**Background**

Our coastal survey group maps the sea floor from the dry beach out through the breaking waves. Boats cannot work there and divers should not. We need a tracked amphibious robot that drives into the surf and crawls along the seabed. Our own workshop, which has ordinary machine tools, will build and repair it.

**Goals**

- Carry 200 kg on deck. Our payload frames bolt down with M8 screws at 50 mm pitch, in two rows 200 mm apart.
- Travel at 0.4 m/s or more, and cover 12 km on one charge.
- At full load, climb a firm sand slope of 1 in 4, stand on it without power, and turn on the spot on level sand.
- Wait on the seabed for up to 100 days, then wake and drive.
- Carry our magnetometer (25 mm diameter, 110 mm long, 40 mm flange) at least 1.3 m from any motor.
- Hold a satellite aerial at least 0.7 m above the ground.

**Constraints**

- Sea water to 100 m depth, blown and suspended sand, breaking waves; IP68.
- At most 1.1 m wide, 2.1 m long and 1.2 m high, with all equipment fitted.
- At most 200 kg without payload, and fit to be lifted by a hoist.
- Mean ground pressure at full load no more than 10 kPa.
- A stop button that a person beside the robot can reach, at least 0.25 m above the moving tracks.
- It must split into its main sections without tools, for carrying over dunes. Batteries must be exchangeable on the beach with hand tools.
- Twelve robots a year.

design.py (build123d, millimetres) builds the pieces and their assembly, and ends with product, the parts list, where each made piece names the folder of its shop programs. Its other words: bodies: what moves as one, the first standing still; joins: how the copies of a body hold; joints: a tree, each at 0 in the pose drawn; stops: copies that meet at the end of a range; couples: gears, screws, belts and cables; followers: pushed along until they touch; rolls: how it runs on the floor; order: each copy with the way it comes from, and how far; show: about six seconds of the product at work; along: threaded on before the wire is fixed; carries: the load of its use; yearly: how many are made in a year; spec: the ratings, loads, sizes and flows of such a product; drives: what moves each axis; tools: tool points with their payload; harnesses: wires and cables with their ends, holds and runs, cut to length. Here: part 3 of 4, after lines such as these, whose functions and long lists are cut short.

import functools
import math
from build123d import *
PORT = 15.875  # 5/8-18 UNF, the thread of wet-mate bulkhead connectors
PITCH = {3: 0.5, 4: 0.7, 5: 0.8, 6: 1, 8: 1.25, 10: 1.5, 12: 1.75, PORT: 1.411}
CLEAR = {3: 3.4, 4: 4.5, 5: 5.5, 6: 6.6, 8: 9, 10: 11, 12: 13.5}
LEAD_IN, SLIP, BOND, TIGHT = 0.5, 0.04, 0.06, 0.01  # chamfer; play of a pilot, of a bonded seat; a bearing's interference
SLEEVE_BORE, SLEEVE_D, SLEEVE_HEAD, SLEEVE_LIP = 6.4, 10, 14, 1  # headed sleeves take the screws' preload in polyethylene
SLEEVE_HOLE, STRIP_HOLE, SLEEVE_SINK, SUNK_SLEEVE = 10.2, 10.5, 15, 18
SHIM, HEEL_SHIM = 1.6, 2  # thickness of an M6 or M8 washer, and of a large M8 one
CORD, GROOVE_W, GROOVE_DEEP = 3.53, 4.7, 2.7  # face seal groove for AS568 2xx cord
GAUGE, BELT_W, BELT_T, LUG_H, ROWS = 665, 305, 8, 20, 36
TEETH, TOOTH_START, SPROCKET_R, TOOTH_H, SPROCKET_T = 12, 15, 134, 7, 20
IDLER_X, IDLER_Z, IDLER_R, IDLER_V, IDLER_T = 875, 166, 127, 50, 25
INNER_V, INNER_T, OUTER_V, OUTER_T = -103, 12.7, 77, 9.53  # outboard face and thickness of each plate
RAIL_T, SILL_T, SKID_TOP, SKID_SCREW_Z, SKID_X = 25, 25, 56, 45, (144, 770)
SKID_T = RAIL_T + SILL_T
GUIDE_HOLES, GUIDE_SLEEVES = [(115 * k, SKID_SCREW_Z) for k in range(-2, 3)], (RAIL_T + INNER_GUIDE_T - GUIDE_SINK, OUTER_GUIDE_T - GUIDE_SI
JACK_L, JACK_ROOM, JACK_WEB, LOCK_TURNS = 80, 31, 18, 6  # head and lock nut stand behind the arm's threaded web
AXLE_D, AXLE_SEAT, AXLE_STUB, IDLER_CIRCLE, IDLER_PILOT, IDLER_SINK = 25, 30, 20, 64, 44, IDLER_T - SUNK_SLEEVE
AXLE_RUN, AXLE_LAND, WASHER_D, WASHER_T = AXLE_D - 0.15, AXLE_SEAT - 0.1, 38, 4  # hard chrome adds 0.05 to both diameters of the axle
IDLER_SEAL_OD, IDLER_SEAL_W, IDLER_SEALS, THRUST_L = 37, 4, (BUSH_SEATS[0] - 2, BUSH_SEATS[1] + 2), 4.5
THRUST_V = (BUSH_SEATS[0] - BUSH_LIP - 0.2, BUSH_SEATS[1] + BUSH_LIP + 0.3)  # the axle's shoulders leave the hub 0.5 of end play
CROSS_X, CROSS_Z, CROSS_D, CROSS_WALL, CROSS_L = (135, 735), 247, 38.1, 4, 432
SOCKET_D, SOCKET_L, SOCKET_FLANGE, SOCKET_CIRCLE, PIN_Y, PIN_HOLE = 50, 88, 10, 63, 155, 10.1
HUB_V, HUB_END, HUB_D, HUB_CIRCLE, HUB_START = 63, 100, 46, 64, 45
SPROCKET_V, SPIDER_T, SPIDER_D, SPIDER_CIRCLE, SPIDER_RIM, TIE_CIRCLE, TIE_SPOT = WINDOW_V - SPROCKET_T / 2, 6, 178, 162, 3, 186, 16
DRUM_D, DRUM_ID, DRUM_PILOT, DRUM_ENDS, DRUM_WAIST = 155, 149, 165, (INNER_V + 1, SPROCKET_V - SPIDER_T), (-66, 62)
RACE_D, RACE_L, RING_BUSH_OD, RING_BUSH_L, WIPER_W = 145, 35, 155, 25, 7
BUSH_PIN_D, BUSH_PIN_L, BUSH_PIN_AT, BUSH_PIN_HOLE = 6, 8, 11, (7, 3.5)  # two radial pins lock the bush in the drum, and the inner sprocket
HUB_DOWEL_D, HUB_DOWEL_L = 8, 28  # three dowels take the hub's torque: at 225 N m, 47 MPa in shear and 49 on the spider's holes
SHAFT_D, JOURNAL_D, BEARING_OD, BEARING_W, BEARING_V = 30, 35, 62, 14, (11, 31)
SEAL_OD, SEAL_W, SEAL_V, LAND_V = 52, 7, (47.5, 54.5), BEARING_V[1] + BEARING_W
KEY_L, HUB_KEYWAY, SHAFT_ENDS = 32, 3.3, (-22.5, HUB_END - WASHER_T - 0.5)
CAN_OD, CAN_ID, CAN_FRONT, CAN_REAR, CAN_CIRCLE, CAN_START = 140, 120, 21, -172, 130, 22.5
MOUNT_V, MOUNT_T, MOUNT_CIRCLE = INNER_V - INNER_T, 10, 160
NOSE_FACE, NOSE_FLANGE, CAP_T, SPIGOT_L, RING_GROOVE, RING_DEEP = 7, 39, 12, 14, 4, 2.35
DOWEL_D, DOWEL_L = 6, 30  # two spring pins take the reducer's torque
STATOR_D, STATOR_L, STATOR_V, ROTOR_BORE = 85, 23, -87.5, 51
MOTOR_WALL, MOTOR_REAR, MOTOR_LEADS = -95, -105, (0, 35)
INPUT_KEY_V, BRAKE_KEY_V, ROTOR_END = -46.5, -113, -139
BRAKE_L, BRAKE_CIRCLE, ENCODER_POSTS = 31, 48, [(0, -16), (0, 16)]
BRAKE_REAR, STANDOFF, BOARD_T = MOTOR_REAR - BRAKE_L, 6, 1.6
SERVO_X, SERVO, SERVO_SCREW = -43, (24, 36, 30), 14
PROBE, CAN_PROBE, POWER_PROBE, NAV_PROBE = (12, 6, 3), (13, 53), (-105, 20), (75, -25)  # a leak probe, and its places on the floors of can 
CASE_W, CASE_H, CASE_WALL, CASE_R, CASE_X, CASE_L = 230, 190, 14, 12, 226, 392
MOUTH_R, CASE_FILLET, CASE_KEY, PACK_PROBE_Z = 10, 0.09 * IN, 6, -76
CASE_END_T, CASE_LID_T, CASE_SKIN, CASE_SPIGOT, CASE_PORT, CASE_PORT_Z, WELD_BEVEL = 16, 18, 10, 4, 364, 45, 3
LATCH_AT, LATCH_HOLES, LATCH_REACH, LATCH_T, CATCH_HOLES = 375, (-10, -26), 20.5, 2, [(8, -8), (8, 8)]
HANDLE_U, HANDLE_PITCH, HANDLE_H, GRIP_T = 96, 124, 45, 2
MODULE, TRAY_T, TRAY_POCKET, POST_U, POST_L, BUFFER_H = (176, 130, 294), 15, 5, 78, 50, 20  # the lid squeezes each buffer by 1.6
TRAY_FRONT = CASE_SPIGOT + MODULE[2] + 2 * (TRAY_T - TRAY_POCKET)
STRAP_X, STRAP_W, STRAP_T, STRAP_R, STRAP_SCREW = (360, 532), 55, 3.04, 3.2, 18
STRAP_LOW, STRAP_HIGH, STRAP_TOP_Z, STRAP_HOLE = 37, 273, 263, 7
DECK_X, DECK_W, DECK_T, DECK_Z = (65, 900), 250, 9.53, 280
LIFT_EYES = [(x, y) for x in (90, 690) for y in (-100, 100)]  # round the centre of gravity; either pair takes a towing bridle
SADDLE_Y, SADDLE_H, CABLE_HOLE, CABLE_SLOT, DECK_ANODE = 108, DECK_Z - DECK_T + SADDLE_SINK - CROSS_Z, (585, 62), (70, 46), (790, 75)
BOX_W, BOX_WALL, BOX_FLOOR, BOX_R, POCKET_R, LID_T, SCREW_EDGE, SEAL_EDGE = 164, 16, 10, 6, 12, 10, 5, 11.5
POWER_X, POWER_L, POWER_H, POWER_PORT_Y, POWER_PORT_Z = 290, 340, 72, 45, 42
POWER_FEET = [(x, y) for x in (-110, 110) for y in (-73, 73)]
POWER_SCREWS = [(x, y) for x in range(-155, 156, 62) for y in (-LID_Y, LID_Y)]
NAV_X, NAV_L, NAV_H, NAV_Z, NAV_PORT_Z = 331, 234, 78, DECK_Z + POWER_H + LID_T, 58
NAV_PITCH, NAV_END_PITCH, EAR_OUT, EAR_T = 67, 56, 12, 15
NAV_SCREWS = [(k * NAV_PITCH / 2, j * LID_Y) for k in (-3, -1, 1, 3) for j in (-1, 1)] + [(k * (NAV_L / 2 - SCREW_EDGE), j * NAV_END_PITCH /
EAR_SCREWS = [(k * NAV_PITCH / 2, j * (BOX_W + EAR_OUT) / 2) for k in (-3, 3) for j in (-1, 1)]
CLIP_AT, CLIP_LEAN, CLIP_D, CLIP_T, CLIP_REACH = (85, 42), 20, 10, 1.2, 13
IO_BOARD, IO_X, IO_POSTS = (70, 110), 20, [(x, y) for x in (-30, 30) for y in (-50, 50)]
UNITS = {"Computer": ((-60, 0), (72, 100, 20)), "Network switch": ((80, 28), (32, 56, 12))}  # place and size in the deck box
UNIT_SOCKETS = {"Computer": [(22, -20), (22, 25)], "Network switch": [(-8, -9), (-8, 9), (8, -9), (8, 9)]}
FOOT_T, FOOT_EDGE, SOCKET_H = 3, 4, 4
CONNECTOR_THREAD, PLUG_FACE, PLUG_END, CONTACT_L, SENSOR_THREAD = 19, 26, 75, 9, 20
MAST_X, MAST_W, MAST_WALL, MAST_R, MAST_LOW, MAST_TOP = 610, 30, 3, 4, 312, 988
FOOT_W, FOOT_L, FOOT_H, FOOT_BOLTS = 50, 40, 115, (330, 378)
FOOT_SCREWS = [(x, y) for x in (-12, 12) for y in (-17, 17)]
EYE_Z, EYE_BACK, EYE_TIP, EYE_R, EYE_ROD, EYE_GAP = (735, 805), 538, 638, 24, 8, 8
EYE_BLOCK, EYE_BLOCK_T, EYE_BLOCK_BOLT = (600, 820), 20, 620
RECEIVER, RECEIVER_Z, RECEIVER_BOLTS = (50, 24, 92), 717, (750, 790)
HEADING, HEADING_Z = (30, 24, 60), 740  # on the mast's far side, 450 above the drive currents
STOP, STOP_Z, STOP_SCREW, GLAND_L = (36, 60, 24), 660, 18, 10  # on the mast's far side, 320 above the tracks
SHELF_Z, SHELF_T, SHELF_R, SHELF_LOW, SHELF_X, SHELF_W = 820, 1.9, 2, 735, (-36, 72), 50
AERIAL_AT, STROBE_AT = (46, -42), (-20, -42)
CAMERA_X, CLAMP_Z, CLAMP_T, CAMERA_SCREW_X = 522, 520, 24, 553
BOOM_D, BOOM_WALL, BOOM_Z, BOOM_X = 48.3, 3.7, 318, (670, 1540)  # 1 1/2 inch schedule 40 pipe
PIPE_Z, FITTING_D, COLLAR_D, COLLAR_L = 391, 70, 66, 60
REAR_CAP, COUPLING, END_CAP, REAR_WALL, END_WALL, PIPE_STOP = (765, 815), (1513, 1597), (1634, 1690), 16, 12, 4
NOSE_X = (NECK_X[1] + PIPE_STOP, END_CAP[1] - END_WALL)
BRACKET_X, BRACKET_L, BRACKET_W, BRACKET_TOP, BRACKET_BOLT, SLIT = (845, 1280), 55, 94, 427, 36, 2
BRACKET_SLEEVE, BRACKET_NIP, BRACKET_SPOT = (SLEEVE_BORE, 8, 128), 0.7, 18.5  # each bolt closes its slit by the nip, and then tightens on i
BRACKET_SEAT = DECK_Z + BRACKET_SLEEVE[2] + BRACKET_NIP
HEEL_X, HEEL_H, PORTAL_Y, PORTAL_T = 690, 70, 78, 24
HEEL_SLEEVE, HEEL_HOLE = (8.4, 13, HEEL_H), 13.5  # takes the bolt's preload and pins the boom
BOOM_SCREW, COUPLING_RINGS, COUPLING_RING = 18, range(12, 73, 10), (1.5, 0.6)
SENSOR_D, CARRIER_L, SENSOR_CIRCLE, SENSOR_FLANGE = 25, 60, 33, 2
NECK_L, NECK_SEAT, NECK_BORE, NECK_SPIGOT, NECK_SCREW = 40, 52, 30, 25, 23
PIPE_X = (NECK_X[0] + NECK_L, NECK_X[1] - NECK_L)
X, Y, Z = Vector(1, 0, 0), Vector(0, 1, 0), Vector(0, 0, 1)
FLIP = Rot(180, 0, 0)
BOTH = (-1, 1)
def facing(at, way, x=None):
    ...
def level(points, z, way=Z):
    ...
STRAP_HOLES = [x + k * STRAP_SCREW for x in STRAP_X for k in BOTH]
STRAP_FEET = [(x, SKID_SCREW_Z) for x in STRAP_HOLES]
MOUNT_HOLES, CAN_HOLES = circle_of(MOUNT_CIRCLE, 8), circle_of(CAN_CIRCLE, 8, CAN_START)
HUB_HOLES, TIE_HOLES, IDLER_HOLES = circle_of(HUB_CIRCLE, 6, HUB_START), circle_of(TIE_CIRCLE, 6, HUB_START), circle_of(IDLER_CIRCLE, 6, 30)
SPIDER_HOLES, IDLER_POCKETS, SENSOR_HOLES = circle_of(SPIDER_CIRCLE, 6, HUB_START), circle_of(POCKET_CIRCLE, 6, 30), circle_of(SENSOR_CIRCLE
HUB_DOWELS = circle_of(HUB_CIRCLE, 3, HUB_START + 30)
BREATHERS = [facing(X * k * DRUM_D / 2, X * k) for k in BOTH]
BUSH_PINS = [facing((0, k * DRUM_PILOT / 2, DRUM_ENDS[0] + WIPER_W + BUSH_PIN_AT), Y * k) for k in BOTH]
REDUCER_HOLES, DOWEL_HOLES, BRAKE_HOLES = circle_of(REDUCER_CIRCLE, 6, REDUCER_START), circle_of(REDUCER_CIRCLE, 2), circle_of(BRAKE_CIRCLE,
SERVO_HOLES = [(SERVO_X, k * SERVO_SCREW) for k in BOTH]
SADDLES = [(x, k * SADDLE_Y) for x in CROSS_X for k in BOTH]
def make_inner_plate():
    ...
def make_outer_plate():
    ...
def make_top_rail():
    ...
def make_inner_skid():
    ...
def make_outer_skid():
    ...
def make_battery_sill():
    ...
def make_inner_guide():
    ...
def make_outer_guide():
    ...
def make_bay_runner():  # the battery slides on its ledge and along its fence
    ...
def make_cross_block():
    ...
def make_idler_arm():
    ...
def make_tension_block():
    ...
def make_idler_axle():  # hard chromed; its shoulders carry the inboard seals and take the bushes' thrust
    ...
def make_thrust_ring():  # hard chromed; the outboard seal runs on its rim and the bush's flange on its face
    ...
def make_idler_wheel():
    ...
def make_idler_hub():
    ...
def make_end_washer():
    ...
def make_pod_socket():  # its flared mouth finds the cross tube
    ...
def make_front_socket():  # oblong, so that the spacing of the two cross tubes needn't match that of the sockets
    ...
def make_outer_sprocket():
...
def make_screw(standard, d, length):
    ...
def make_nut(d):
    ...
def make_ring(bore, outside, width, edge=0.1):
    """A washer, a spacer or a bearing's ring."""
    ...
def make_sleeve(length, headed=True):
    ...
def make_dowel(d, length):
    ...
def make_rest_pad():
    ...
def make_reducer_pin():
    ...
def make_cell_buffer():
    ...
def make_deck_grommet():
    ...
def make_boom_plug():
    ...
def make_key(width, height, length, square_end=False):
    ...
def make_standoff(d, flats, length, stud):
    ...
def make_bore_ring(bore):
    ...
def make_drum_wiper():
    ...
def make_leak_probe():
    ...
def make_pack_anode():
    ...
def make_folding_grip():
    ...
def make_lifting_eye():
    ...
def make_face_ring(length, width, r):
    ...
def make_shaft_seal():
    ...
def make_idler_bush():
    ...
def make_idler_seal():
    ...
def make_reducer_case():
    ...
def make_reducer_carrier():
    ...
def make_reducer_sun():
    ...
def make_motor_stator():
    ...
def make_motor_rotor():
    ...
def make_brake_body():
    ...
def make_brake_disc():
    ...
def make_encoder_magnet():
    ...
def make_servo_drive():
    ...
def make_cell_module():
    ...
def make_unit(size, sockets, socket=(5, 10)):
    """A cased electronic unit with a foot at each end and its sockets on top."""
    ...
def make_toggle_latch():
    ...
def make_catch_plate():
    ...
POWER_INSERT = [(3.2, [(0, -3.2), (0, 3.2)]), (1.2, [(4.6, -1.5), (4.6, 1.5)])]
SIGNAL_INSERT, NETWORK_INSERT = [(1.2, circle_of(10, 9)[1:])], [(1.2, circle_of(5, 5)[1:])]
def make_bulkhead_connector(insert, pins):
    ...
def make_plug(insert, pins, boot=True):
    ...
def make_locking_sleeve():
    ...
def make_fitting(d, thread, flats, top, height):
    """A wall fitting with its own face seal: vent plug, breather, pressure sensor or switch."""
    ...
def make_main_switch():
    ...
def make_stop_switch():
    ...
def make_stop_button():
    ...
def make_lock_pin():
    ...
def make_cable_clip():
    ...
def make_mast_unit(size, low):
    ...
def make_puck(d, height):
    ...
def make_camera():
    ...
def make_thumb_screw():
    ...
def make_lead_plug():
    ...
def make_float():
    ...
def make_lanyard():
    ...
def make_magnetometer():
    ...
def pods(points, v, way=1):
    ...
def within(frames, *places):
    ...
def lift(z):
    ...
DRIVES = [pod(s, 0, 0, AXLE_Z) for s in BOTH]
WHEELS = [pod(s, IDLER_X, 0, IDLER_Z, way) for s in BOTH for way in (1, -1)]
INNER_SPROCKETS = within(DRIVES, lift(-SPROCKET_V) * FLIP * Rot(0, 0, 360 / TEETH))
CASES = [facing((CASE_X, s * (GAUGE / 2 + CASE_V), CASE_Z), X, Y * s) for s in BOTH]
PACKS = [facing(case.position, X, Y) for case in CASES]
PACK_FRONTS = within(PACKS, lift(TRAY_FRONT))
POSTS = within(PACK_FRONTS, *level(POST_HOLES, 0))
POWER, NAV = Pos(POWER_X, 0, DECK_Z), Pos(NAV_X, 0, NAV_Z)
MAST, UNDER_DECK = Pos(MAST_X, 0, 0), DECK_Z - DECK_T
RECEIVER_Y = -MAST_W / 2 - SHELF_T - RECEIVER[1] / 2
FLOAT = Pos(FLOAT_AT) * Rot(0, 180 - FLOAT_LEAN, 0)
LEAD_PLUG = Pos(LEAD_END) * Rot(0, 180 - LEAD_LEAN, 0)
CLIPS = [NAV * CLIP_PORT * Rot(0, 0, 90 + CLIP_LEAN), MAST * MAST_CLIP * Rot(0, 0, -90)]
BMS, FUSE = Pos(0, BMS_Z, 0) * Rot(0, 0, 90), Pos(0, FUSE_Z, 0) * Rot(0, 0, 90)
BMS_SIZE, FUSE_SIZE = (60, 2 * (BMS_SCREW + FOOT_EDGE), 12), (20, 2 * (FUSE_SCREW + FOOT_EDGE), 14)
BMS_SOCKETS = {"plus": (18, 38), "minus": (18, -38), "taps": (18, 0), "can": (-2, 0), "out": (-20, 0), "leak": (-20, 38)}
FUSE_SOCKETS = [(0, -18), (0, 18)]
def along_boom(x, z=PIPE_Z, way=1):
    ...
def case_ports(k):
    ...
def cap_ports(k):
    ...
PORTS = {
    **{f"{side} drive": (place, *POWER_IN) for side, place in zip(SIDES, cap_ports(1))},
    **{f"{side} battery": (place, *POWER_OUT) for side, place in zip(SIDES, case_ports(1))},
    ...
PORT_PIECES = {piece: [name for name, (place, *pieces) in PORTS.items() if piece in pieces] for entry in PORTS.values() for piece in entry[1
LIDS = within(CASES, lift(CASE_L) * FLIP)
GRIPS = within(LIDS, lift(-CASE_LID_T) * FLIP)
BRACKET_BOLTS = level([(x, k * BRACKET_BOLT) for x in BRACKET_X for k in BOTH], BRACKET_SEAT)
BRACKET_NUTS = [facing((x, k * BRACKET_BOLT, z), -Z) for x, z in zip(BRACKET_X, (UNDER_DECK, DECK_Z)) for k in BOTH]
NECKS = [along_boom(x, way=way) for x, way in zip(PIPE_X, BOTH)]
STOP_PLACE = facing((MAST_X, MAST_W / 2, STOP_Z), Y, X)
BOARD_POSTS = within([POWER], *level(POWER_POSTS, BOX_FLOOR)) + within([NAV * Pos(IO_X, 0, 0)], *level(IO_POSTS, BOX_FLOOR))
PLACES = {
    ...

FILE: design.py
    "Idler sleeve": within(WHEELS, *level(IDLER_HOLES, IDLER_V + IDLER_T, -Z)),
    "Idler screw": within(WHEELS, *level(IDLER_HOLES, IDLER_V + IDLER_SINK - SLEEVE_LIP, -Z)),
    "End washer": within(WHEELS, lift(THRUST_V[1] + THRUST_L)) + within(DRIVES, lift(HUB_END - WASHER_T)),
    "End screw": within(WHEELS, lift(THRUST_V[1] + THRUST_L + WASHER_T)) + within(DRIVES, lift(HUB_END)),

    "Drive can": DRIVES,
    "Drive nose": DRIVES,
    "Drive cap": DRIVES,
    "Drive shaft": DRIVES,
    "Seal sleeve": within(DRIVES, lift(LAND_V)),
    "Can sleeve": within(DRIVES, lift(INNER_V)),
    "Leak probe": [can * Pos(CAN_PROBE[0], s * CAN_PROBE[1], MOTOR_REAR) * FLIP for can, s in zip(DRIVES, BOTH)] + [POWER * Pos(*POWER_PROBE, BOX_FLOOR), NAV * Pos(*NAV_PROBE, BOX_FLOOR)]
                  + within(PACKS, Pos(0, PACK_PROBE_Z, CASE_L - CASE_SPIGOT) * FLIP),
    "Can O-ring": within(DRIVES, lift(CAN_FRONT - SPIGOT_L / 2), lift(CAN_REAR + SPIGOT_L / 2)),
    "Shaft seal": within(DRIVES, *map(lift, SEAL_V)),
    "Shaft bearing inner": within(DRIVES, *map(lift, BEARING_V)),
    "Shaft bearing outer": within(DRIVES, *map(lift, BEARING_V)),
    "Shaft key": within(DRIVES, *[facing((k * (SHAFT_D / 2 - 4), 0, v - way * KEY_L / 2), X * k, Z * way) for v, way in zip(SHAFT_ENDS, BOTH) for k in BOTH]),
    "Reducer pin": within(DRIVES, *level(DOWEL_HOLES, NOSE_FACE + DOWEL_L / 2)),
    "Reducer case": DRIVES,
    "Reducer carrier": DRIVES,
    "Reducer sun": DRIVES,
    "Motor housing": DRIVES,
    "Motor stator": within(DRIVES, lift(STATOR_V)),
    "Motor rotor": within(DRIVES, lift(STATOR_V)),
    "Rotor shaft": DRIVES,
    "Rotor bearing inner": within(DRIVES, lift(MOTOR_WALL - 8)),
    "Rotor bearing outer": within(DRIVES, lift(MOTOR_WALL - 8)),
    "Input key": within(DRIVES, facing((3.5, 0, INPUT_KEY_V), X, Z)),
    "Brake key": within(DRIVES, facing((3.2, 0, BRAKE_KEY_V), X, Z)),
    "Brake body": within(DRIVES, lift(MOTOR_REAR)),
    "Brake disc": within(DRIVES, lift(MOTOR_REAR)),
    "Brake screw": within(DRIVES, *level(BRAKE_HOLES, BRAKE_REAR, -Z)),
    "Encoder magnet": within(DRIVES, lift(ROTOR_END - 0.5)),
    "Encoder standoff": within(DRIVES, *level(ENCODER_POSTS, BRAKE_REAR, -Z)),
    "Encoder board": within(DRIVES, lift(BRAKE_REAR - STANDOFF - BOARD_T)),
    "Encoder screw": within(DRIVES, *level(ENCODER_POSTS, BRAKE_REAR - STANDOFF - BOARD_T, -Z)),
    "Servo drive": within(DRIVES, Pos(SERVO_X, 0, MOTOR_REAR)),
    "Servo screw": within(DRIVES, *level(SERVO_HOLES, MOTOR_REAR - SERVO[2], -Z)),
    "Reducer screw": within(DRIVES, *level(REDUCER_HOLES, MOTOR_REAR, -Z)),
    "Nose screw": within(DRIVES, *level(CAN_HOLES, NOSE_FLANGE)),
    "Cap screw": within(DRIVES, *level(CAN_HOLES, CAN_REAR - CAP_T, -Z)),
    "Mount screw": within(DRIVES, *level(MOUNT_HOLES, MOUNT_V - MOUNT_T, -Z)),
    "Sprocket hub": DRIVES,
    "Hub dowel": within(DRIVES, *level(HUB_DOWELS, HUB_V)),
    "Spider": within(DRIVES, lift(SPROCKET_V - SPIDER_T)),
    "Sprocket drum": DRIVES,
    "Drum breather": within(DRIVES, *BREATHERS),
    "Drum wiper": within(DRIVES, lift(DRUM_ENDS[0] + WIPER_W) * FLIP),
    "Outer sprocket": within(DRIVES, lift(SPROCKET_V)),
    "Inner sprocket": INNER_SPROCKETS,
    "Sprocket bush": within(DRIVES, lift(DRUM_ENDS[0] + WIPER_W)),
    "Bush pin": within(within(DRIVES, *BUSH_PINS), lift(-BUSH_PIN_L - 0.1)),
    "Spider screw": within(DRIVES, *level(SPIDER_HOLES, SPROCKET_V)),
    "Tie sleeve": within(DRIVES, *level(TIE_HOLES, -SPROCKET_V, -Z)),
    "Sprocket sleeve": within(DRIVES, *level(HUB_HOLES, SPROCKET_V)),
    "Tie screw": within(DRIVES, *level(TIE_HOLES, -SPROCKET_V - SUNK_SLEEVE - SLEEVE_LIP, -Z)),
    "Sprocket screw": within(DRIVES, *level(HUB_HOLES, SPROCKET_V + SPROCKET_T + SLEEVE_LIP)),

    "Battery case": within(CASES, Location(), Rot(0, 0, 180)),
    "Battery mouth": CASES,
    "Battery end": CASES,
    "Battery lid": LIDS,
    "Folding grip": GRIPS,
    "Grip screw": within(GRIPS, *level(HANDLE_HOLES, GRIP_T)),
    "Battery O-ring": within(CASES, lift(CASE_L + GROOVE_DEEP / 2)),
    "Battery handle": within(CASES, Pos(HANDLE_U, 0, -CASE_END_T) * FLIP),
    "Handle screw": within(CASES, *level(HANDLE_HOLES, -CASE_END_T - HANDLE_H, -Z)),
    "Toggle latch": within(CASES, *LATCHES),
    "Catch plate": within(CASES, *CATCHES),
    "Latch screw": within(within(CASES, *LATCHES), *[Pos(x, 0, LATCH_T) for x in LATCH_HOLES]),
    "Catch screw": within(within(CASES, *CATCHES), *level(CATCH_HOLES, LATCH_T)),
    "Cell tray": within(PACKS, lift(CASE_SPIGOT) * Rot(0, 180, 0), lift(TRAY_FRONT)),
    "Cell module": within(PACKS, lift(CASE_SPIGOT + TRAY_T - TRAY_POCKET)),
    "Post washer": POSTS,
    "Tray post": within(POSTS, lift(SHIM)),
    "Cell buffer": within(POSTS, lift(SHIM + POST_L)),
    "Relief valve": case_ports(-1),
    "Battery manager": within(PACK_FRONTS, BMS),
    "Pack fuse": within(PACK_FRONTS, FUSE),
    "Tray screw": within(PACK_FRONTS, *level(BMS_HOLES + FUSE_HOLES, FOOT_T)),
    "Battery strap": [facing((x, s * (GAUGE / 2 + OUTER_V), 0), Z, X * s) for s in BOTH for x in STRAP_X],
    "Strap sleeve": pods(STRAP_FEET, OUTER_V),
    "Strap foot screw": pods(STRAP_FEET, OUTER_V + SKID_T + STRAP_T),
    "Strap top screw": pods([(x, STRAP_TOP_Z) for x in STRAP_HOLES], OUTER_V + STRAP_T),

    "Deck": [lift(DECK_Z)],
    "Lifting eye": level(LIFT_EYES, DECK_Z),
    "Lifting eye nut": level(LIFT_EYES, UNDER_DECK, -Z),
    "Deck grommet": [Pos(CABLE_HOLE[0], k * CABLE_HOLE[1], DECK_Z) for k in BOTH],
    "Cross tube": [Pos(x, 0, CROSS_Z) for x in CROSS_X],
    "Saddle": level(SADDLES, CROSS_Z) + level(SADDLES, CROSS_Z, -Z),
    "Saddle bolt": level(SADDLES, DECK_Z),
    "Saddle washer": level(SADDLES, CROSS_Z - SADDLE_H, -Z),
    "Saddle nut": level(SADDLES, CROSS_Z - SADDLE_H - SHIM, -Z),
    "Lock pin": [Pos(x, s * PIN_Y, CROSS_Z + SOCKET_D / 2) for s in BOTH for x in CROSS_X],
    "Power box": [POWER],
    "Power lid": [POWER * lift(POWER_H)],
    "Power box O-ring": [POWER * lift(POWER_H - GROOVE_DEEP / 2)],
    "Power lid screw": within([POWER], *level(POWER_SCREWS, POWER_H + LID_T - 4.5)),
    "Power box screw": within([POWER], *level(POWER_FEET, -DECK_T, -Z)),
    "Power board": [POWER * lift(BOX_FLOOR + STANDOFF)],
    "Main switch": [POWER * SWITCH_PORT],
    "Deck box": [NAV],
    "Deck box lid": [NAV * lift(NAV_H)],
    "Deck box O-ring": [NAV * lift(NAV_H - GROOVE_DEEP / 2)],
    "Deck lid screw": within([NAV], *level(NAV_SCREWS, NAV_H + LID_T)),
    "Deck box screw": within([NAV], *level(EAR_SCREWS, EAR_T)),
    "Interface board": [NAV * Pos(IO_X, 0, BOX_FLOOR + STANDOFF)],
    "Board standoff": BOARD_POSTS,
    "Board screw": within(BOARD_POSTS, lift(STANDOFF + BOARD_T)),
    **{name: [NAV * Pos(*at, BOX_FLOOR)] for name, (at, size) in UNITS.items()},
    "Unit screw": within([NAV], *level(UNIT_HOLES, BOX_FLOOR + FOOT_T)),
    "Pressure sensor": [NAV * DEPTH_PORT],
    "Vent plug": cap_ports(-1) + [POWER * POWER_VENT, NAV * NAV_VENT, along_boom(END_CAP[1])],
    **{piece: [PORTS[name][0] for name in names] for piece, names in PORT_PIECES.items()},
    "Cable clip": CLIPS,
    "Clip screw": [CLIPS[0] * lift(2 * CLIP_T)],
    "Clip bolt": [CLIPS[1] * lift(2 * CLIP_T)],
    "Clip nut": [CLIPS[1] * lift(-MAST_W) * FLIP],

    "Mast": [MAST],
    "Mast foot": [MAST * lift(DECK_Z)],
    "Foot screw": within([MAST], *level(FOOT_SCREWS, UNDER_DECK, -Z)),
    "Mast bolt": [facing((MAST_X, -FOOT_W / 2, z), -Y) for z in FOOT_BOLTS],
    "Mast nut": [facing((MAST_X, FOOT_W / 2, z), Y) for z in FOOT_BOLTS],
    "Camera clamp": [MAST * lift(CLAMP_Z)],
    "Camera": [Pos(CAMERA_X, 0, CLAMP_Z)],
    "Camera screw": [Pos(CAMERA_SCREW_X, 0, CLAMP_Z + CLAMP_T)],

    "Thumb screw": [facing((MAST_X + MAST_W / 2 + 28, 0, CLAMP_Z + CLAMP_T / 2), X)],
    "Eye block": [Pos(MAST_X - MAST_W / 2, 0, 0)],
    "Tether eye": [Pos(EYE_TIP, 0, EYE_Z[0])],
    "Eye block bolt": [facing((MAST_X - MAST_W / 2 - EYE_BLOCK_T, 0, EYE_BLOCK_BOLT), -X)],
    "Eye back nut": [facing((MAST_X - MAST_W / 2 - EYE_BLOCK_T, 0, z), -X) for z in EYE_Z],
    "Eye nut": [facing((MAST_X + MAST_W / 2, 0, z), X) for z in EYE_Z],
    "Eye block nut": [facing((MAST_X + MAST_W / 2, 0, EYE_BLOCK_BOLT), X)],
    "Aerial shelf": [MAST],
    "Receiver": [Pos(MAST_X, RECEIVER_Y, RECEIVER_Z)],
    "Receiver bolt": [facing((MAST_X, RECEIVER_Y - RECEIVER[1] / 2, z), -Y) for z in RECEIVER_BOLTS],
    "Receiver nut": [facing((MAST_X, MAST_W / 2 + HEADING[1], z), Y, Z) for z in RECEIVER_BOLTS],
    "Heading unit": [Pos(MAST_X, (MAST_W + HEADING[1]) / 2, HEADING_Z)],
    "Stop switch": [STOP_PLACE],
    "Stop button": [STOP_PLACE * lift(STOP[2])],
    "Stop screw": [facing((MAST_X, -MAST_W / 2, STOP_Z + k * STOP_SCREW), -Y) for k in BOTH],
    "Satellite aerial": [MAST * Pos(*AERIAL_AT, SHELF_Z)],
    "Strobe": [MAST * Pos(*STROBE_AT, SHELF_Z)],
    "Shelf screw": within([MAST], *level([AERIAL_AT, STROBE_AT], SHELF_Z - SHELF_T, -Z)),
    "Float": [FLOAT],
    "Lanyard": [Location()],
    "Buoy plug": [LEAD_PLUG],

    "Boom tube": [along_boom(BOOM_X[0], BOOM_Z)],
    "Boom plug": [along_boom(BOOM_X[1], BOOM_Z)],
    "Boom screw": [facing((BOOM_X[1] - BOOM_SCREW, -BOOM_D / 2, BOOM_Z), -Y)],
    "Boom heel": [Pos(HEEL_X, 0, DECK_Z)],
    "Heel sleeve": [Pos(HEEL_X, 0, DECK_Z)],
    "Heel washer": [Pos(HEEL_X, 0, DECK_Z + HEEL_H)],
    "Heel bolt": [Pos(HEEL_X, 0, DECK_Z + HEEL_H + HEEL_SHIM)],
    "Heel nut": level([(HEEL_X, 0)], UNDER_DECK, -Z),
    "Tube bracket": [Pos(x, 0, 0) for x in BRACKET_X],
    "Bracket sleeve": within(BRACKET_BOLTS, lift(DECK_Z - BRACKET_SEAT)),
    "Bracket washer": BRACKET_BOLTS + BRACKET_NUTS,
    "Bracket bolt": within(BRACKET_BOLTS[:2], lift(SHIM)),
    "Front bracket bolt": within(BRACKET_BOLTS[2:], lift(SHIM)),
    "Bracket nut": within(BRACKET_NUTS, lift(SHIM)),
    "Portal post": [Pos(BRACKET_X[0], k * PORTAL_Y, DECK_Z) for k in BOTH],
    "Portal bar": [Pos(BRACKET_X[0], 0, BRACKET_TOP)],
    "Portal top screw": level([(BRACKET_X[0], k * PORTAL_Y) for k in BOTH], BRACKET_TOP + PORTAL_T),
    "Portal foot screw": level([(BRACKET_X[0], k * PORTAL_Y) for k in BOTH], UNDER_DECK, -Z),
    "Sensor pipe": [along_boom(PIPE_X[0])],
    "Pipe collar": [along_boom(BRACKET_X[0] + BRACKET_L / 2)],
    "Pipe neck": NECKS,
    "Neck O-ring": within(NECKS, lift(NECK_L - SPIGOT_L / 2)),
    "Neck screw": within(NECKS, facing((FITTING_D / 2, 0, NECK_L - NECK_SCREW), X)),
    "Nose pipe": [along_boom(NOSE_X[0])],
    "Pipe coupling": [along_boom(COUPLING[0])],
    "Rear cap": [along_boom(REAR_CAP[0])],
    "End cap": [along_boom(END_CAP[1], way=-1)],
    "Sensor carrier": [along_boom(NOSE_X[0])],
    "Magnetometer": [along_boom(NOSE_X[0])],
    "Sensor screw": within([along_boom(NOSE_X[0])], *level(SENSOR_HOLES, -SENSOR_FLANGE, -Z)),
}

CAP, BUTTON, NYLOC = "ISO4762", "ISO7380", "ISO10511"
SCREWS = {  # thread locker seals the threads in aluminium against the sea; the jack screws take marine anti-seize instead
    "Inner rail screw": (BUTTON, 6, 35), "Outer rail screw": (BUTTON, 6, 35), "Skid screw": (BUTTON, 6, 60), "Inner block screw": (BUTTON, 8, 25), "Outer block screw": (BUTTON, 8, 25),
    "Socket screw": (CAP, 6, 20), "Anode screw": (CAP, 6, 20), "Arm screw": (CAP, 8, 55), "Jack screw": ("ISO4017", 12, JACK_L), "Axle set screw": ("ISO4026", 6, 12),
    "Idler screw": (CAP, 6, 25), "End screw": (BUTTON, 10, 20), "Brake screw": (CAP, 3, 40), "Encoder screw": (BUTTON, 3, 6), "Servo screw": (CAP, 3, 35),
    "Reducer screw": (CAP, 6, 130), "Nose screw": (CAP, 5, 30), "Cap screw": (CAP, 5, 25), "Mount screw": (CAP, 6, 20), "Spider screw": ("ISO10642", 6, 16),
    "Tie screw": (BUTTON, 6, 30), "Sprocket screw": (BUTTON, 6, 35), "Handle screw": (BUTTON, 6, 55), "Latch screw": (BUTTON, 4, 8), "Catch screw": (BUTTON, 4, 8),
    "Tray screw": (CAP, 4, 12), "Strap foot screw": (BUTTON, 6, 60), "Strap top screw": (BUTTON, 6, 12), "Saddle bolt": (CAP, 8, 80), "Power lid screw": (CAP, 4, 16),
    "Power box screw": (CAP, 6, 20), "Deck lid screw": (BUTTON, 4, 16), "Deck box screw": (CAP, 4, 25), "Board screw": (BUTTON, 3, 6), "Unit screw": (CAP, 3, 8),
    "Foot screw": (CAP, 6, 20), "Mast bolt": (CAP, 8, 60), "Camera screw": (CAP, 5, 30), "Eye block bolt": (BUTTON, 6, 60), "Receiver bolt": (CAP, 6, 90),
    "Shelf screw": (BUTTON, 5, 8), "Heel bolt": (CAP, 8, 100), "Bracket bolt": (CAP, 6, 150), "Front bracket bolt": (CAP, 6, 140), "Portal top screw": (CAP, 8, 40), "Portal foot screw": (CAP, 8, 20),
    "Clip screw": (BUTTON, 4, 10), "Clip bolt": (BUTTON, 4, 40), "Inner guide screw": (BUTTON, 6, 55), "Outer guide screw": (BUTTON, 6, 20), "Inner runner screw": (BUTTON, 6, 25),
    "Outer runner screw": (BUTTON, 6, 25), "Grip screw": (BUTTON, 6, 12), "Stop screw": (BUTTON, 4, 40), "Boom screw": (BUTTON, 5, 8), "Neck screw": (BUTTON, 4, 12), "Sensor screw": (BUTTON, 3, 10),
}
NUTS = {"Saddle nut": (NYLOC, 8), "Mast nut": (NYLOC, 8), "Heel nut": (NYLOC, 8), "Eye back nut": (NYLOC, EYE_ROD), "Eye nut": (NYLOC, EYE_ROD), "Eye block nut": (NYLOC, 6),
        "Receiver nut": (NYLOC, 6), "Bracket nut": (NYLOC, 6), "Clip nut": (NYLOC, 4), "Jack nut": ("ISO4032", 12), "Lifting eye nut": ("ISO4032", 12)}


def placed(name, piece):
    return [place * piece for place in PLACES[name]]


def screws(name):
    return placed(name, make_screw(*SCREWS[name]))


def nuts(name):
    return placed(name, make_nut(NUTS[name][1]))


if __name__ == "__main__":
    assembly = Compound(children=[
        *placed("Inner plate", make_inner_plate()),  # Inner plate
        *placed("Outer plate", make_outer_plate()),  # Outer plate
        *placed("Top rail", make_top_rail()),  # Top rail
        *placed("Inner skid", make_inner_skid()),  # Inner skid
        *placed("Outer skid", make_outer_skid()),  # Outer skid
        *placed("Battery sill", make_battery_sill()),  # Battery sill
        *placed("Inner guide", make_inner_guide()),  # Inner guide
        *placed("Outer guide", make_outer_guide()),  # Outer guide
        *placed("Inner guide sleeve", make_sleeve(GUIDE_SLEEVES[0])),  # Inner guide sleeve
        *placed("Outer guide sleeve", make_sleeve(GUIDE_SLEEVES[1])),  # Outer guide sleeve
        *screws("Inner guide screw"),  # Inner guide screw
        *screws("Outer guide screw"),  # Outer guide screw
        *placed("Bay runner", make_bay_runner()),  # Bay runner
        *screws("Inner runner screw"),  # Inner runner screw
        *screws("Outer runner screw"),  # Outer runner screw
        *placed("Cross block", make_cross_block()),  # Cross block
        *placed("Pod socket", make_pod_socket()),  # Pod socket
        *placed("Front socket", make_front_socket()),  # Front socket
        *placed("Track belt", make_track_belt()),  # Track belt
        *placed("Inner rail sleeve", make_sleeve(RAIL_T)),  # Inner rail sleeve
        *placed("Outer rail sleeve", make_sleeve(RAIL_T)),  # Outer rail sleeve
        *placed("Skid sleeve", make_sleeve(SKID_T)),  # Skid sleeve
        *screws("Inner rail screw"),  # Inner rail screw
        *screws("Outer rail screw"),  # Outer rail screw
        *screws("Skid screw"),  # Skid screw
        *screws("Inner block screw"),  # Inner block screw
        *screws("Outer block screw"),  # Outer block screw
        *screws("Socket screw"),  # Socket screw
        *placed("Anode", make_ring(CLEAR[6], 30, 10, 1)),  # Anode
        *placed("Pack anode", make_pack_anode()),  # Pack anode
        *screws("Anode screw"),  # Anode screw
        *placed("Idler arm", make_idler_arm()),  # Idler arm
        *screws("Arm screw"),  # Arm screw
        *screws("Jack screw"),  # Jack screw
        *nuts("Jack nut"),  # Jack nut
        *placed("Tension block", make_tension_block()),  # Tension block
        *placed("Rest pad", make_rest_pad()),  # Rest pad
        *screws("Axle set screw"),  # Axle set screw
        *placed("Idler axle", make_idler_axle()),  # Idler axle
        *placed("Idler wheel", make_idler_wheel()),  # Idler wheel
        *placed("Idler hub", make_idler_hub()),  # Idler hub
        *placed("Idler bush", make_idler_bush()),  # Idler bush
        *placed("Idler seal", make_idler_seal()),  # Idler seal
        *placed("Thrust ring", make_thrust_ring()),  # Thrust ring
        *placed("Idler sleeve", make_sleeve(SUNK_SLEEVE)),  # Idler sleeve
        *screws("Idler screw"),  # Idler screw
        *placed("End washer", make_end_washer()),  # End washer
        *screws("End screw"),  # End screw
        *placed("Drive can", make_drive_can()),  # Drive can
        *placed("Drive nose", make_drive_nose()),  # Drive nose
        *placed("Drive cap", make_drive_cap()),  # Drive cap
        *placed("Drive shaft", make_drive_shaft()),  # Drive shaft
        *placed("Seal sleeve", make_seal_sleeve()),  # Seal sleeve
        *placed("Can sleeve", make_can_sleeve()),  # Can sleeve
        *placed("Leak probe", make_leak_probe()),  # Leak probe
        *placed("Can O-ring", make_bore_ring(CAN_ID)),  # Can O-ring
        *placed("Shaft seal", make_shaft_seal()),  # Shaft seal
        *placed("Shaft bearing inner", make_ring(JOURNAL_D, 44, BEARING_W, LEAD_IN)),  # Shaft bearing inner
        *placed("Shaft bearing outer", make_ring(44.1, BEARING_OD, BEARING_W, LEAD_IN)),  # Shaft bearing outer
        *placed("Shaft key", make_key(8, 7, KEY_L, True)),  # Shaft key
        *placed("Reducer pin", make_reducer_pin()),  # Reducer pin
        *placed("Reducer case", make_reducer_case()),  # Reducer case
        *placed("Reducer carrier", make_reducer_carrier()),  # Reducer carrier
        *placed("Reducer sun", make_reducer_sun()),  # Reducer sun
        *placed("Motor housing", make_motor_housing()),  # Motor housing
        *placed("Motor stator", make_motor_stator()),  # Motor stator
        *placed("Motor rotor", make_motor_rotor()),  # Motor rotor
        *placed("Rotor shaft", make_rotor_shaft()),  # Rotor shaft
        *placed("Rotor bearing inner", make_ring(12, 17.1, 8, 0.3)),  # Rotor bearing inner
        *placed("Rotor bearing outer", make_ring(17.2, 28, 8, 0.3)),  # Rotor bearing outer
        *placed("Input key", make_key(4, 4, 16)),  # Input key
        *placed("Brake key", make_key(3, 3, 10)),  # Brake key
        *placed("Brake body", make_brake_body()),  # Brake body
        *placed("Brake disc", make_brake_disc()),  # Brake disc
        *screws("Brake screw"),  # Brake screw
        *placed("Encoder magnet", make_encoder_magnet()),  # Encoder magnet
        *placed("Encoder standoff", make_standoff(3, 5.5, STANDOFF, 5)),  # Encoder standoff
        *placed("Encoder board", make_encoder_board()),  # Encoder board
        *screws("Encoder screw"),  # Encoder screw
        *placed("Servo drive", make_servo_drive()),  # Servo drive
        *screws("Servo screw"),  # Servo screw
        *screws("Reducer screw"),  # Reducer screw
        *screws("Nose screw"),  # Nose screw
        *screws("Cap screw"),  # Cap screw
        *screws("Mount screw"),  # Mount screw
        *placed("Sprocket hub", make_sprocket_hub()),  # Sprocket hub
        *placed("Hub dowel", make_dowel(HUB_DOWEL_D, HUB_DOWEL_L)),  # Hub dowel
        *placed("Spider", make_spider()),  # Spider
        *placed("Sprocket drum", make_sprocket_drum()),  # Sprocket drum
        *placed("Drum breather", make_fitting(5, 4, 8, 6, 9)),  # Drum breather
        *placed("Drum wiper", make_drum_wiper()),  # Drum wiper
        *placed("Outer sprocket", make_outer_sprocket()),  # Outer sprocket
        *placed("Inner sprocket", make_inner_sprocket()),  # Inner sprocket
        *placed("Sprocket bush", make_sprocket_bush()),  # Sprocket bush
        *placed("Bush pin", make_dowel(BUSH_PIN_D, BUSH_PIN_L)),  # Bush pin
        *screws("Spider screw"),  # Spider screw
        *placed("Tie sleeve", make_sleeve(SUNK_SLEEVE)),  # Tie sleeve
        *placed("Sprocket sleeve", make_sleeve(SPROCKET_T)),  # Sprocket sleeve
        *screws("Tie screw"),  # Tie screw
        *screws("Sprocket screw"),  # Sprocket screw
        *placed("Battery case", make_battery_case()),  # Battery case
        *placed("Battery mouth", make_battery_mouth()),  # Battery mouth
        *placed("Battery end", make_battery_end()),  # Battery end
        *placed("Battery lid", make_battery_lid()),  # Battery lid
        *placed("Battery O-ring", make_face_ring(*CASE_SEAL)),  # Battery O-ring
        *placed("Battery handle", make_battery_handle()),  # Battery handle
        *screws("Handle screw"),  # Handle screw
        *placed("Folding grip", make_folding_grip()),  # Folding grip
        *screws("Grip screw"),  # Grip screw
        *placed("Toggle latch", make_toggle_latch()),  # Toggle latch
        *placed("Catch plate", make_catch_plate()),  # Catch plate
        *screws("Latch screw"),  # Latch screw
        *screws("Catch screw"),  # Catch screw
        *placed("Cell tray", make_cell_tray()),  # Cell tray
        *placed("Cell module", make_cell_module()),  # Cell module
        *placed("Post washer", make_ring(6.4, 18, SHIM)),  # Post washer
        *placed("Tray post", make_standoff(6, 10, POST_L, 18)),  # Tray post
        *placed("Cell buffer", make_cell_buffer()),  # Cell buffer
        *placed("Relief valve", make_fitting(PORT, 12, 22, 18, 14)),  # Relief valve
        *placed("Battery manager", make_unit(BMS_SIZE, BMS_SOCKETS.values(), (9, 22))),  # Battery manager
        *placed("Pack fuse", make_unit(FUSE_SIZE, FUSE_SOCKETS, (10, 10))),  # Pack fuse
        *screws("Tray screw"),  # Tray screw
        *placed("Battery strap", make_battery_strap()),  # Battery strap
        *placed("Strap sleeve", make_sleeve(SKID_T, False)),  # Strap sleeve
        *screws("Strap foot screw"),  # Strap foot screw
        *screws("Strap top screw"),  # Strap top screw
        *placed("Deck", make_deck()),  # Deck
        *placed("Lifting eye", make_lifting_eye()),  # Lifting eye
        *nuts("Lifting eye nut"),  # Lifting eye nut
        *placed("Deck grommet", make_deck_grommet()),  # Deck grommet
        *placed("Cross tube", make_cross_tube()),  # Cross tube
        *placed("Saddle", make_saddle()),  # Saddle
        *screws("Saddle bolt"),  # Saddle bolt
        *placed("Saddle washer", make_ring(8.4, 16, SHIM)),  # Saddle washer
        *nuts("Saddle nut"),  # Saddle nut
        *placed("Lock pin", make_lock_pin()),  # Lock pin
        *placed("Power box", make_power_box()),  # Power box
        *placed("Power lid", make_power_lid()),  # Power lid
        *placed("Power box O-ring", make_face_ring(*box_seal(POWER_L))),  # Power box O-ring
        *screws("Power lid screw"),  # Power lid screw
        *screws("Power box screw"),  # Power box screw
        *placed("Power board", make_power_board()),  # Power board
        *placed("Main switch", make_main_switch()),  # Main switch
        *placed("Deck box", make_deck_box()),  # Deck box
        *placed("Deck box lid", make_deck_box_lid()),  # Deck box lid
        *placed("Deck box O-ring", make_face_ring(*box_seal(NAV_L))),  # Deck box O-ring
        *screws("Deck lid screw"),  # Deck lid screw
        *screws("Deck box screw"),  # Deck box screw
        *placed("Interface board", make_interface_board()),  # Interface board
        *placed("Board standoff", make_standoff(3, 5.5, STANDOFF, 5)),  # Board standoff
        *screws("Board screw"),  # Board screw
        *placed("Computer", make_unit(UNITS["Computer"][1], UNIT_SOCKETS["Computer"])),  # Computer
        *placed("Network switch", make_unit(UNITS["Network switch"][1], UNIT_SOCKETS["Network switch"])),  # Network switch
        *screws("Unit screw"),  # Unit screw
        *placed("Pressure sensor", make_fitting(10, SENSOR_THREAD, 16, 12, 9)),  # Pressure sensor
        *placed("Vent plug", make_fitting(PORT, 12, 22, 14, 11)),  # Vent plug
        *placed("Bulkhead connector", make_bulkhead_connector(POWER_INSERT, pins=False)),  # Bulkhead connector
        *placed("Power pin connector", make_bulkhead_connector(POWER_INSERT, pins=True)),  # Power pin connector
        *placed("Signal socket connector", make_bulkhead_connector(SIGNAL_INSERT, pins=False)),  # Signal socket connector
        *placed("Signal pin connector", make_bulkhead_connector(SIGNAL_INSERT, pins=True)),  # Signal pin connector
        *placed("Network connector", make_bulkhead_connector(NETWORK_INSERT, pins=False)),  # Network connector
        *placed("Locking sleeve", make_locking_sleeve()),  # Locking sleeve
        *placed("Red locking sleeve", make_locking_sleeve()),  # Red locking sleeve
        *placed("Cable plug", make_plug(POWER_INSERT, pins=True)),  # Cable plug
        *placed("Power socket plug", make_plug(POWER_INSERT, pins=False)),  # Power socket plug
        *placed("Signal pin plug", make_plug(SIGNAL_INSERT, pins=True)),  # Signal pin plug
        *placed("Signal socket plug", make_plug(SIGNAL_INSERT, pins=False)),  # Signal socket plug
        *placed("Network plug", make_plug(NETWORK_INSERT, pins=True)),  # Network plug
        *placed("Charge cap", make_plug(POWER_INSERT, pins=False, boot=False)),  # Charge cap
        *placed("Dummy plug", make_plug(NETWORK_INSERT, pins=True, boot=False)),  # Dummy plug
        *placed("Cable clip", make_cable_clip()),  # Cable clip
        *screws("Clip screw"),  # Clip screw
        *screws("Clip bolt"),  # Clip bolt
        *nuts("Clip nut"),  # Clip nut
        *placed("Mast", make_mast()),  # Mast
        *placed("Mast foot", make_mast_foot()),  # Mast foot
        *screws("Foot screw"),  # Foot screw
        *screws("Mast bolt"),  # Mast bolt
        *nuts("Mast nut"),  # Mast nut
        *placed("Camera clamp", make_camera_clamp()),  # Camera clamp
        *placed("Camera", make_camera()),  # Camera
        *screws("Camera screw"),  # Camera screw
        *placed("Thumb screw", make_thumb_screw()),  # Thumb screw
        *placed("Eye block", make_eye_block()),  # Eye block
        *placed("Tether eye", make_tether_eye()),  # Tether eye
        *screws("Eye block bolt"),  # Eye block bolt
        *nuts("Eye back nut"),  # Eye back nut
        *nuts("Eye nut"),  # Eye nut
        *nuts("Eye block nut"),  # Eye block nut
        *placed("Aerial shelf", make_aerial_shelf()),  # Aerial shelf
        *placed("Receiver", make_mast_unit(RECEIVER, RECEIVER_Z)),  # Receiver
        *placed("Heading unit", make_mast_unit(HEADING, HEADING_Z)),  # Heading unit
        *placed("Stop switch", make_stop_switch()),  # Stop switch
        *placed("Stop button", make_stop_button()),  # Stop button
        *screws("Stop screw"),  # Stop screw
        *screws("Receiver bolt"),  # Receiver bolt
        *nuts("Receiver nut"),  # Receiver nut
        *placed("Satellite aerial", make_puck(60, 15)),  # Satellite aerial
        *placed("Strobe", make_puck(22, 30)),  # Strobe
        *screws("Shelf screw"),  # Shelf screw
        *placed("Float", make_float()),  # Float
        *placed("Lanyard", make_lanyard()),  # Lanyard
        *placed("Buoy plug", make_lead_plug()),  # Buoy plug
        *placed("Boom tube", make_boom_tube()),  # Boom tube
        *placed("Boom plug", make_boom_plug()),  # Boom plug
        *screws("Boom screw"),  # Boom screw
        *placed("Boom heel", make_boom_heel()),  # Boom heel
        *placed("Heel sleeve", make_ring(*HEEL_SLEEVE)),  # Heel sleeve
        *placed("Heel washer", make_ring(8.4, 24, HEEL_SHIM)),  # Heel washer
        *screws("Heel bolt"),  # Heel bolt
        *nuts("Heel nut"),  # Heel nut
        *placed("Tube bracket", make_tube_bracket()),  # Tube bracket
        *placed("Bracket sleeve", make_ring(*BRACKET_SLEEVE)),  # Bracket sleeve
        *screws("Bracket bolt"),  # Bracket bolt
        *screws("Front bracket bolt"),  # Front bracket bolt
        *placed("Bracket washer", make_ring(6.4, 18, SHIM)),  # Bracket washer
        *nuts("Bracket nut"),  # Bracket nut
        *placed("Portal post", make_portal_post()),  # Portal post
        *placed("Portal bar", make_portal_bar()),  # Portal bar
        *screws("Portal top screw"),  # Portal top screw
        *screws("Portal foot screw"),  # Portal foot screw
        *placed("Sensor pipe", make_sensor_pipe()),  # Sensor pipe
        *placed("Pipe collar", make_pipe_collar()),  # Pipe collar
        *placed("Pipe neck", make_pipe_neck()),  # Pipe neck
        *placed("Neck O-ring", make_bore_ring(NECK_SEAT)),  # Neck O-ring
        *screws("Neck screw"),  # Neck screw
        *placed("Nose pipe", make_nose_pipe()),  # Nose pipe
        *placed("Pipe coupling", make_pipe_coupling()),  # Pipe coupling
        *placed("Rear cap", make_rear_cap()),  # Rear cap
        *placed("End cap", make_end_cap()),  # End cap
        *placed("Sensor carrier", make_sensor_carrier()),  # Sensor carrier
        *placed("Magnetometer", make_magnetometer()),  # Magnetometer
        *screws("Sensor screw"),  # Sensor screw
    ])


# ---------------------------------------------------------------- product

def every(name):
    return [f"{name}-{k + 1}" for k in range(len(PLACES[name]))]


def share(name, k, parts=2):
    """The copies of a piece that belong to the k-th of so many like sub-assemblies."""
    count = len(PLACES[name]) // parts
    return every(name)[k * count:(k + 1) * count]


CONNECTOR, PLUG, SLEEVE = 1, 2, 3


def port(name, which=CONNECTOR):
    piece = PORTS[name][which]
    return f"{piece}-{PORT_PIECES[piece].index(name) + 1}"


def spot(place, *at):
    return [round(c, 3) for c in (place * Pos(*at)).position]


def aim(place, way):
    return [round(c, 6) for c in (place * Pos(way)).position - place.position]


def made(material, finish, *names):
    return {name: {"folder": name.lower().replace(" ", "_"), "material": material, "finish": finish} for name in names}


def bought(what, material, finish, grams, *threads):
    return {"bought": what, "material": material, "finish": finish, "grams": grams, "threads": list(threads)}


def thread(d, z0, z1, male=False, at=(0, 0), pitch=None):
    return {"male": male, "d": d, "pitch": pitch or PITCH[d], "from": [*at, z0], "to": [*at, z1]}


ALU, STAINLESS, BLACK, PLASTIC, BRIGHT = "aluminium 6061-T6", "stainless steel 316", "#1b1c20 anodised", "black plastic", "stainless steel"
MOTOR = "frameless brushless servo motor 85 x 23, bore 51, 48 V, 2.4 N m at 17 A, 2600 rpm"
REDUCER = "planetary reducer 80:1, two stages, 118 x 62, keyed bores 12 and 30, 160 N m rated, 256 N m peak"
BRAKE = "spring-applied brake 1.5 N m, 24 V 9 W, bore 10, 56 x 31, flange"
STOP_UNIT = "potted emergency stop switch with two glands, latching 40 mm mushroom head, 1 NC, 100 m, 60 V 5 A"
POWER_RATING, SIGNAL_RATING, NETWORK_RATING = "300 V, 2 x 25 A and 2 x 5 A", "300 V, 8 x 5 A", "Ethernet, 4 contacts"

PIECES = {
    **made(ALU, BLACK, "Inner plate", "Outer plate", "Cross block", "Pod socket", "Front socket", "Idler arm", "Tension block", "End washer", "Drive can", "Drive nose", "Drive cap", "Spider",
           "Sprocket drum", "Battery case", "Battery mouth", "Battery end", "Battery lid", "Deck", "Cross tube", "Saddle", "Power box", "Power lid", "Deck box", "Deck box lid",
           "Mast", "Mast foot", "Boom tube", "Portal post", "Portal bar"),
    **made(ALU, "aluminium", "Motor housing"),
    **made(ALU, "#8c1a20 anodised", "Battery handle"),
    **made("aluminium 5052-H32", BLACK, "Battery strap"),
    **made(STAINLESS, BRIGHT, "Idler hub", "Drive shaft", "Rotor shaft", "Sprocket hub", "Tether eye", "Aerial shelf"),
    **made(STAINLESS, "chrome", "Seal sleeve", "Can sleeve", "Idler axle", "Thrust ring"),
    **made("HDPE", PLASTIC, "Top rail", "Inner skid", "Outer skid", "Battery sill", "Inner guide", "Outer guide", "Idler wheel", "Outer sprocket", "Inner sprocket"),
    **made("HDPE", "white plastic", "Cell tray"),
    **made("phenolic laminate", "#7a4a26 plastic", "Sprocket bush"),
    **made("acetal (POM)", PLASTIC, "Bay runner", "Camera clamp", "Eye block", "Boom heel", "Tube bracket"),
    **made("PVC", "#66707c plastic", "Sensor pipe", "Pipe collar", "Pipe neck", "Nose pipe", "Pipe coupling", "Rear cap", "End cap", "Sensor carrier"),
    **made("FR4", "green", "Encoder board", "Power board", "Interface board"),
    **{name: {"bought": f"{standard} M{d}x{length}", "material": STAINLESS, "finish": BRIGHT} for name, (standard, d, length) in SCREWS.items()},
    **{name: {"bought": f"{standard} M{d}", "material": STAINLESS, "finish": BRIGHT} for name, (standard, d) in NUTS.items()},
    **{name: {"bought": f"ISO2338 {d}x{length}", "material": STAINLESS, "finish": BRIGHT} for name, d, length in (("Hub dowel", HUB_DOWEL_D, HUB_DOWEL_L), ("Bush pin", BUSH_PIN_D, BUSH_PIN_L))},
    "Saddle washer": {"bought": "ISO7089 M8", "material": STAINLESS, "finish": BRIGHT},
    **{name: bought("large washer ISO7093 M6, 18 x 1.6, stainless", STAINLESS, BRIGHT, 2.8) for name in ("Post washer", "Bracket washer")},
    "Heel washer": bought("large washer ISO7093 M8, 24 x 2, stainless", STAINLESS, BRIGHT, 6.3),
    **{f"{name} sleeve": bought(f"headed spacer sleeve {SLEEVE_BORE} x {SLEEVE_D} x {length}, head {SLEEVE_HEAD}, stainless", STAINLESS, BRIGHT, round(0.37 * length + 1, 1))
       for name, length in (("Inner rail", RAIL_T), ("Outer rail", RAIL_T), ("Skid", SKID_T), ("Tie", SUNK_SLEEVE), ("Idler", SUNK_SLEEVE), ("Sprocket", SPROCKET_T),
                            *zip(("Inner guide", "Outer guide"), GUIDE_SLEEVES))},
    "Strap sleeve": bought(f"spacer sleeve {SLEEVE_BORE} x {SLEEVE_D} x {SKID_T}, stainless", STAINLESS, BRIGHT, 18.5),
    **{name: bought("spacer sleeve {} x {} x {}, stainless".format(*size), STAINLESS, BRIGHT, grams) for name, size, grams in (("Heel sleeve", HEEL_SLEEVE, 43), ("Bracket sleeve", BRACKET_SLEEVE, 18.5))},
    "Rest pad": bought("rest pad DIN6321 16 x 5, shank 8 x 12, stainless", STAINLESS, BRIGHT, 12.5),
    "Reducer pin": bought("slotted spring pin ISO 8752 6 x 30, heavy duty, 26.04 kN", "spring steel", "oiled spring steel", 3.9),
    "Deck grommet": bought("oval rubber grommet for a 70 x 46 slot, 9.5 mm panel", "rubber EPDM", "black rubber", 11),
    "Float": bought("net float 48 x 108, closed-cell PVC foam", "PVC foam", "#f03c28 plastic", 35),
    "Boom plug": bought("end plug for 1 1/2 inch pipe, with screw hole", "LDPE", PLASTIC, 12),
    "Track belt": bought("rubber track belt with cross rods and 72 stainless slide clips, 305 wide, 36 pitches of 72.3, 20 mm lugs", "rubber", "black rubber", 9400 + 72 * 11),
    "Anode": bought("zinc anode 30 x 10", "zinc", "zinc", 48),
    "Pack anode": bought("zinc anode bar 70 x 14 x 10", "zinc", "zinc", 64),
    "Lifting eye": bought("eye bolt DIN580 M12, 340 kg, stainless A4", STAINLESS, "blackened steel", 170, thread(12, 0, -20.5, True)),
    "Folding grip": bought("folding chest handle 140 x 36, sprung, stainless, 500 N", STAINLESS, BRIGHT, 200),
    "Drum wiper": bought("wiper seal 145 x 155 x 7, for turning pins", "rubber NBR", "black rubber", 20),
    "Drum breather": bought("sintered filter plug M5, 40 micron, stainless", STAINLESS, BRIGHT, 3, thread(5, 0, -4, True)),
    "Leak probe": bought("leak probe 12 x 6 x 3 with lead", "epoxy", "blue plastic", 0.4),
    "Idler bush": bought("flanged plain bush 25 x 28 x 16.5, flange 35, acetal, for use under water", "acetal (POM)", "dark grey plastic", 4),
    "Idler seal": bought("double-lip shaft seal 30 x 37 x 4, springless, rubber covered, NBR", "rubber NBR", "black rubber", 2),
    "Can O-ring": {"bought": "ORING 115x3", "material": "rubber NBR"},
    "Neck O-ring": {"bought": "ORING 47x3", "material": "rubber NBR"},
    "Battery O-ring": bought("O-ring 241 x 3.53 NBR, 50 Shore, AS568-272", "rubber NBR", "black rubber", 9),
    "Power box O-ring": bought("O-ring 279 x 3.53 NBR", "rubber NBR", "black rubber", 11),
    "Deck box O-ring": bought("O-ring 209 x 3.53 NBR", "rubber NBR", "black rubber", 8),
    "Shaft seal": bought("rotary shaft seal 35 x 52 x 7, pressure type 15 bar, FKM", "rubber FKM", "black rubber", 18),
    "Shaft bearing inner": bought("ball bearing 6007-2RS, 35 x 62 x 14", "bearing steel 100Cr6", "steel", 60),
    "Shaft bearing outer": bought("ball bearing 6007-2RS, 35 x 62 x 14", "bearing steel 100Cr6", "steel", 95),
    "Rotor bearing inner": {"bought": "BEARING 6001"},
    "Rotor bearing outer": {"bought": "BEARING 6001"},
    "Shaft key": bought("parallel key DIN6885 AB 8 x 7 x 32, stainless", STAINLESS, BRIGHT, 14),
    "Input key": bought("parallel key DIN6885 A 4 x 4 x 16, stainless", STAINLESS, BRIGHT, 2),
    "Brake key": bought("parallel key DIN6885 A 3 x 3 x 10, stainless", STAINLESS, BRIGHT, 0.7),
    "Reducer case": bought(REDUCER, "steel", "blackened steel", 2200),
    "Reducer carrier": bought(REDUCER, "steel", "steel", 1400),
    "Reducer sun": bought(REDUCER, "steel", "steel", 90),
    "Motor stator": bought(MOTOR, "laminated silicon steel and copper", "copper", 464),
    "Motor rotor": bought(MOTOR, "steel ring with neodymium magnets", "nickel", 191),
    "Brake body": bought(BRAKE, "mild steel S235", "zinc steel", 400, *[thread(3, -BRAKE_L, 6 - BRAKE_L, at=p) for p in ENCODER_POSTS]),
    "Brake disc": bought(BRAKE, "steel hub, aluminium disc with linings", "blackened steel", 28),
    "Encoder magnet": {"bought": "MAGNET 6x2.5"},  # magnetised across its diameter, which the name doesn't say
    "Servo drive": bought("brushless motor controller 80 V 25 A, CAN, SPI encoder input, alarm input, 24 V brake output", "aluminium", "#2a4f9a anodised", 55),
    "Toggle latch": bought("adjustable toggle latch 62 x 28 with safety catch, stainless, 1800 N", STAINLESS, "blackened steel", 45),
    "Catch plate": bought("catch plate for adjustable toggle latch, 28 wide, stainless, 1800 N", STAINLESS, "blackened steel", 8),
    "Cell module": bought("LiFePO4 battery module, 16 cells, 51.2 V 32 Ah, with cell taps and thermistor", "lithium iron phosphate cells", "blue plastic", 11800,
                          *[thread(6, MODULE[2], MODULE[2] - 10, at=p) for p in POST_HOLES]),
    "Tray post": bought("male-female hexagon standoff M6 x 50 + 18, aluminium", "aluminium", "aluminium", 12, thread(6, 0, -18, True), thread(6, POST_L, POST_L - 10.8)),
    "Cell buffer": bought("rubber stop buffer 20 x 20, one stud M6 x 10", "rubber, 55 Shore A", "black rubber", 13, thread(6, 0, -10, True)),
    "Relief valve": bought("pressure relief valve 5/8-18 with face seal and test port, opens at 0.2 bar", "aluminium", BLACK, 20, thread(PORT, 0, -12, True)),
    "Battery manager": bought("battery management and protection unit (BMS) 16S LiFePO4, 30 A, CAN, alarm input", "aluminium", "aluminium", 140),
    "Pack fuse": bought("fuse holder with 25 A 58 V fuse, screw terminals", "PBT-GF30 V0", PLASTIC, 30),
    "Lock pin": bought("ball lock pin 10 x 50, T handle, stainless, 43 kN double shear", STAINLESS, BRIGHT, 54),
    "Main switch": bought("sealed rotary on-off switch with wing knob, 5/8-18, 300 m, 60 V 5 A", "aluminium", PLASTIC, 35, thread(PORT, 0, -CONNECTOR_THREAD, True)),
    "Stop switch": bought(STOP_UNIT, "polyurethane", PLASTIC, 75, *[thread(4, 0, 12, at=(0, k * STOP_SCREW)) for k in BOTH]),
    "Stop button": bought(STOP_UNIT, "acetal (POM)", "red plastic", 22),
    **{name: bought("male-female hexagon standoff M3 x 6 + 5, 5.5 across flats, brass", "brass", "brass", 1.3, thread(3, 0, -5, True), thread(3, STANDOFF, 0.6)) for name in ("Board standoff", "Encoder standoff")},
    "Computer": bought("embedded computer 100 x 72, conduction cooled, 12 V 8 W, CAN, Ethernet", "aluminium", "aluminium", 210),
    "Heading unit": bought("potted attitude and heading sensor, 12 V 0.5 W, CAN", "polyurethane", PLASTIC, 60),
    "Network switch": bought("Ethernet module, three ports, 12 V 1 W", "aluminium", "dark grey paint", 25),
    "Pressure sensor": bought("depth sensor 30 bar, M10, 3.3 V, I2C", STAINLESS, BRIGHT, 24, thread(10, 0, -SENSOR_THREAD, True)),
    "Vent plug": bought("vacuum test plug 5/8-18 with face seal", "aluminium", BLACK, 16, thread(PORT, 0, -12, True)),
    **{name: bought(f"wet-mate bulkhead connector 5/8-18 with face seal, {half}, {rating}", STAINLESS, PLASTIC, 65, thread(PORT, 0, -CONNECTOR_THREAD, True), thread(27, 12, PLUG_FACE, True, pitch=2))
       for name, half, rating in (("Bulkhead connector", "sockets", POWER_RATING), ("Power pin connector", "pins", POWER_RATING), ("Signal socket connector", "sockets", SIGNAL_RATING),
                                  ("Signal pin connector", "pins", SIGNAL_RATING), ("Network connector", "sockets", NETWORK_RATING))},
    **{name: bought("locking sleeve for wet-mate connector", "acetal (POM)", finish, 20, thread(27, 14, 30, pitch=2)) for name, finish in (("Locking sleeve", PLASTIC), ("Red locking sleeve", "#e8322d plastic"))},
    **{name: bought(f"wet-mate cable plug, moulded on, {half}, {rating}", "polyurethane", PLASTIC, 35)
       for name, half, rating in (("Cable plug", "pins", POWER_RATING), ("Power socket plug", "sockets", POWER_RATING), ("Signal pin plug", "pins", SIGNAL_RATING),
                                  ("Signal socket plug", "sockets", SIGNAL_RATING), ("Network plug", "pins", NETWORK_RATING))},
    "Dummy plug": bought("wet-mate dummy plug, 4 pins", "polyurethane", PLASTIC, 22),
    "Charge cap": bought("wet-mate dummy plug, 2 + 2 sockets", "polyurethane", PLASTIC, 22),
    "Cable clip": bought("nylon P-clip 10", "PA6", PLASTIC, 1),
    "Camera": bought("waterproof action camera with its own cell", "PC", PLASTIC, 150, thread(5, 0, -8, at=(CAMERA_SCREW_X - CAMERA_X, 0))),
    "Thumb screw": bought("thumb screw M6 x 28, stainless with plastic head", STAINLESS, PLASTIC, 10, thread(6, 0, -28, True)),
    "Receiver": bought("potted satellite receiver and radio, 12 V 3 W, CAN", "polyurethane", PLASTIC, 160),
    "Satellite aerial": bought("potted satellite aerial 60 x 15", "ASA", "#4f8fd8 plastic", 70, thread(5, 0, 8)),
    "Strobe": bought("self-contained recovery strobe 22 x 30", "PC", "white plastic", 18, thread(5, 0, 8)),
    "Lanyard": bought("braided polyester cord 5 mm", "polyester cord", "black rubber", 5),
    "Buoy plug": bought("wet-mate micro plug, 4 contacts, moulded on, capped", "polyurethane", PLASTIC, 10),
    "Magnetometer": bought("three-axis fluxgate magnetometer 25 x 110, flanged, M8 socket, 12 V, CAN", "epoxy", "dark grey plastic", 85),
}
PIECES["Idler arm"]["threads"] = [{"male": False, "d": 12, "pitch": PITCH[12], "from": [JACK_ROOM, 0, 0], "to": [JACK_ROOM + JACK_WEB, 0, 0]}]

def put(copies, way=None, travel=None):
    step = {"put": [copies] if isinstance(copies, str) else copies}
    return step if way is None else {**step, "from": list(way), "travel": travel}


def fasten(copies, way):
    """Screws come in along their own length."""
    return put(copies, way, SCREWS[copies[0].rpartition("-")[0]][2] + 3)


def group(name, *steps):
    return {"group": name, "steps": list(steps)}


BODIES, JOINS, JOINTS, COUPLES, FOLLOWERS, STOPS, DRIVEN, ORDER, HARNESSES = {"chassis": []}, [], [], [], [], [], [], [], []
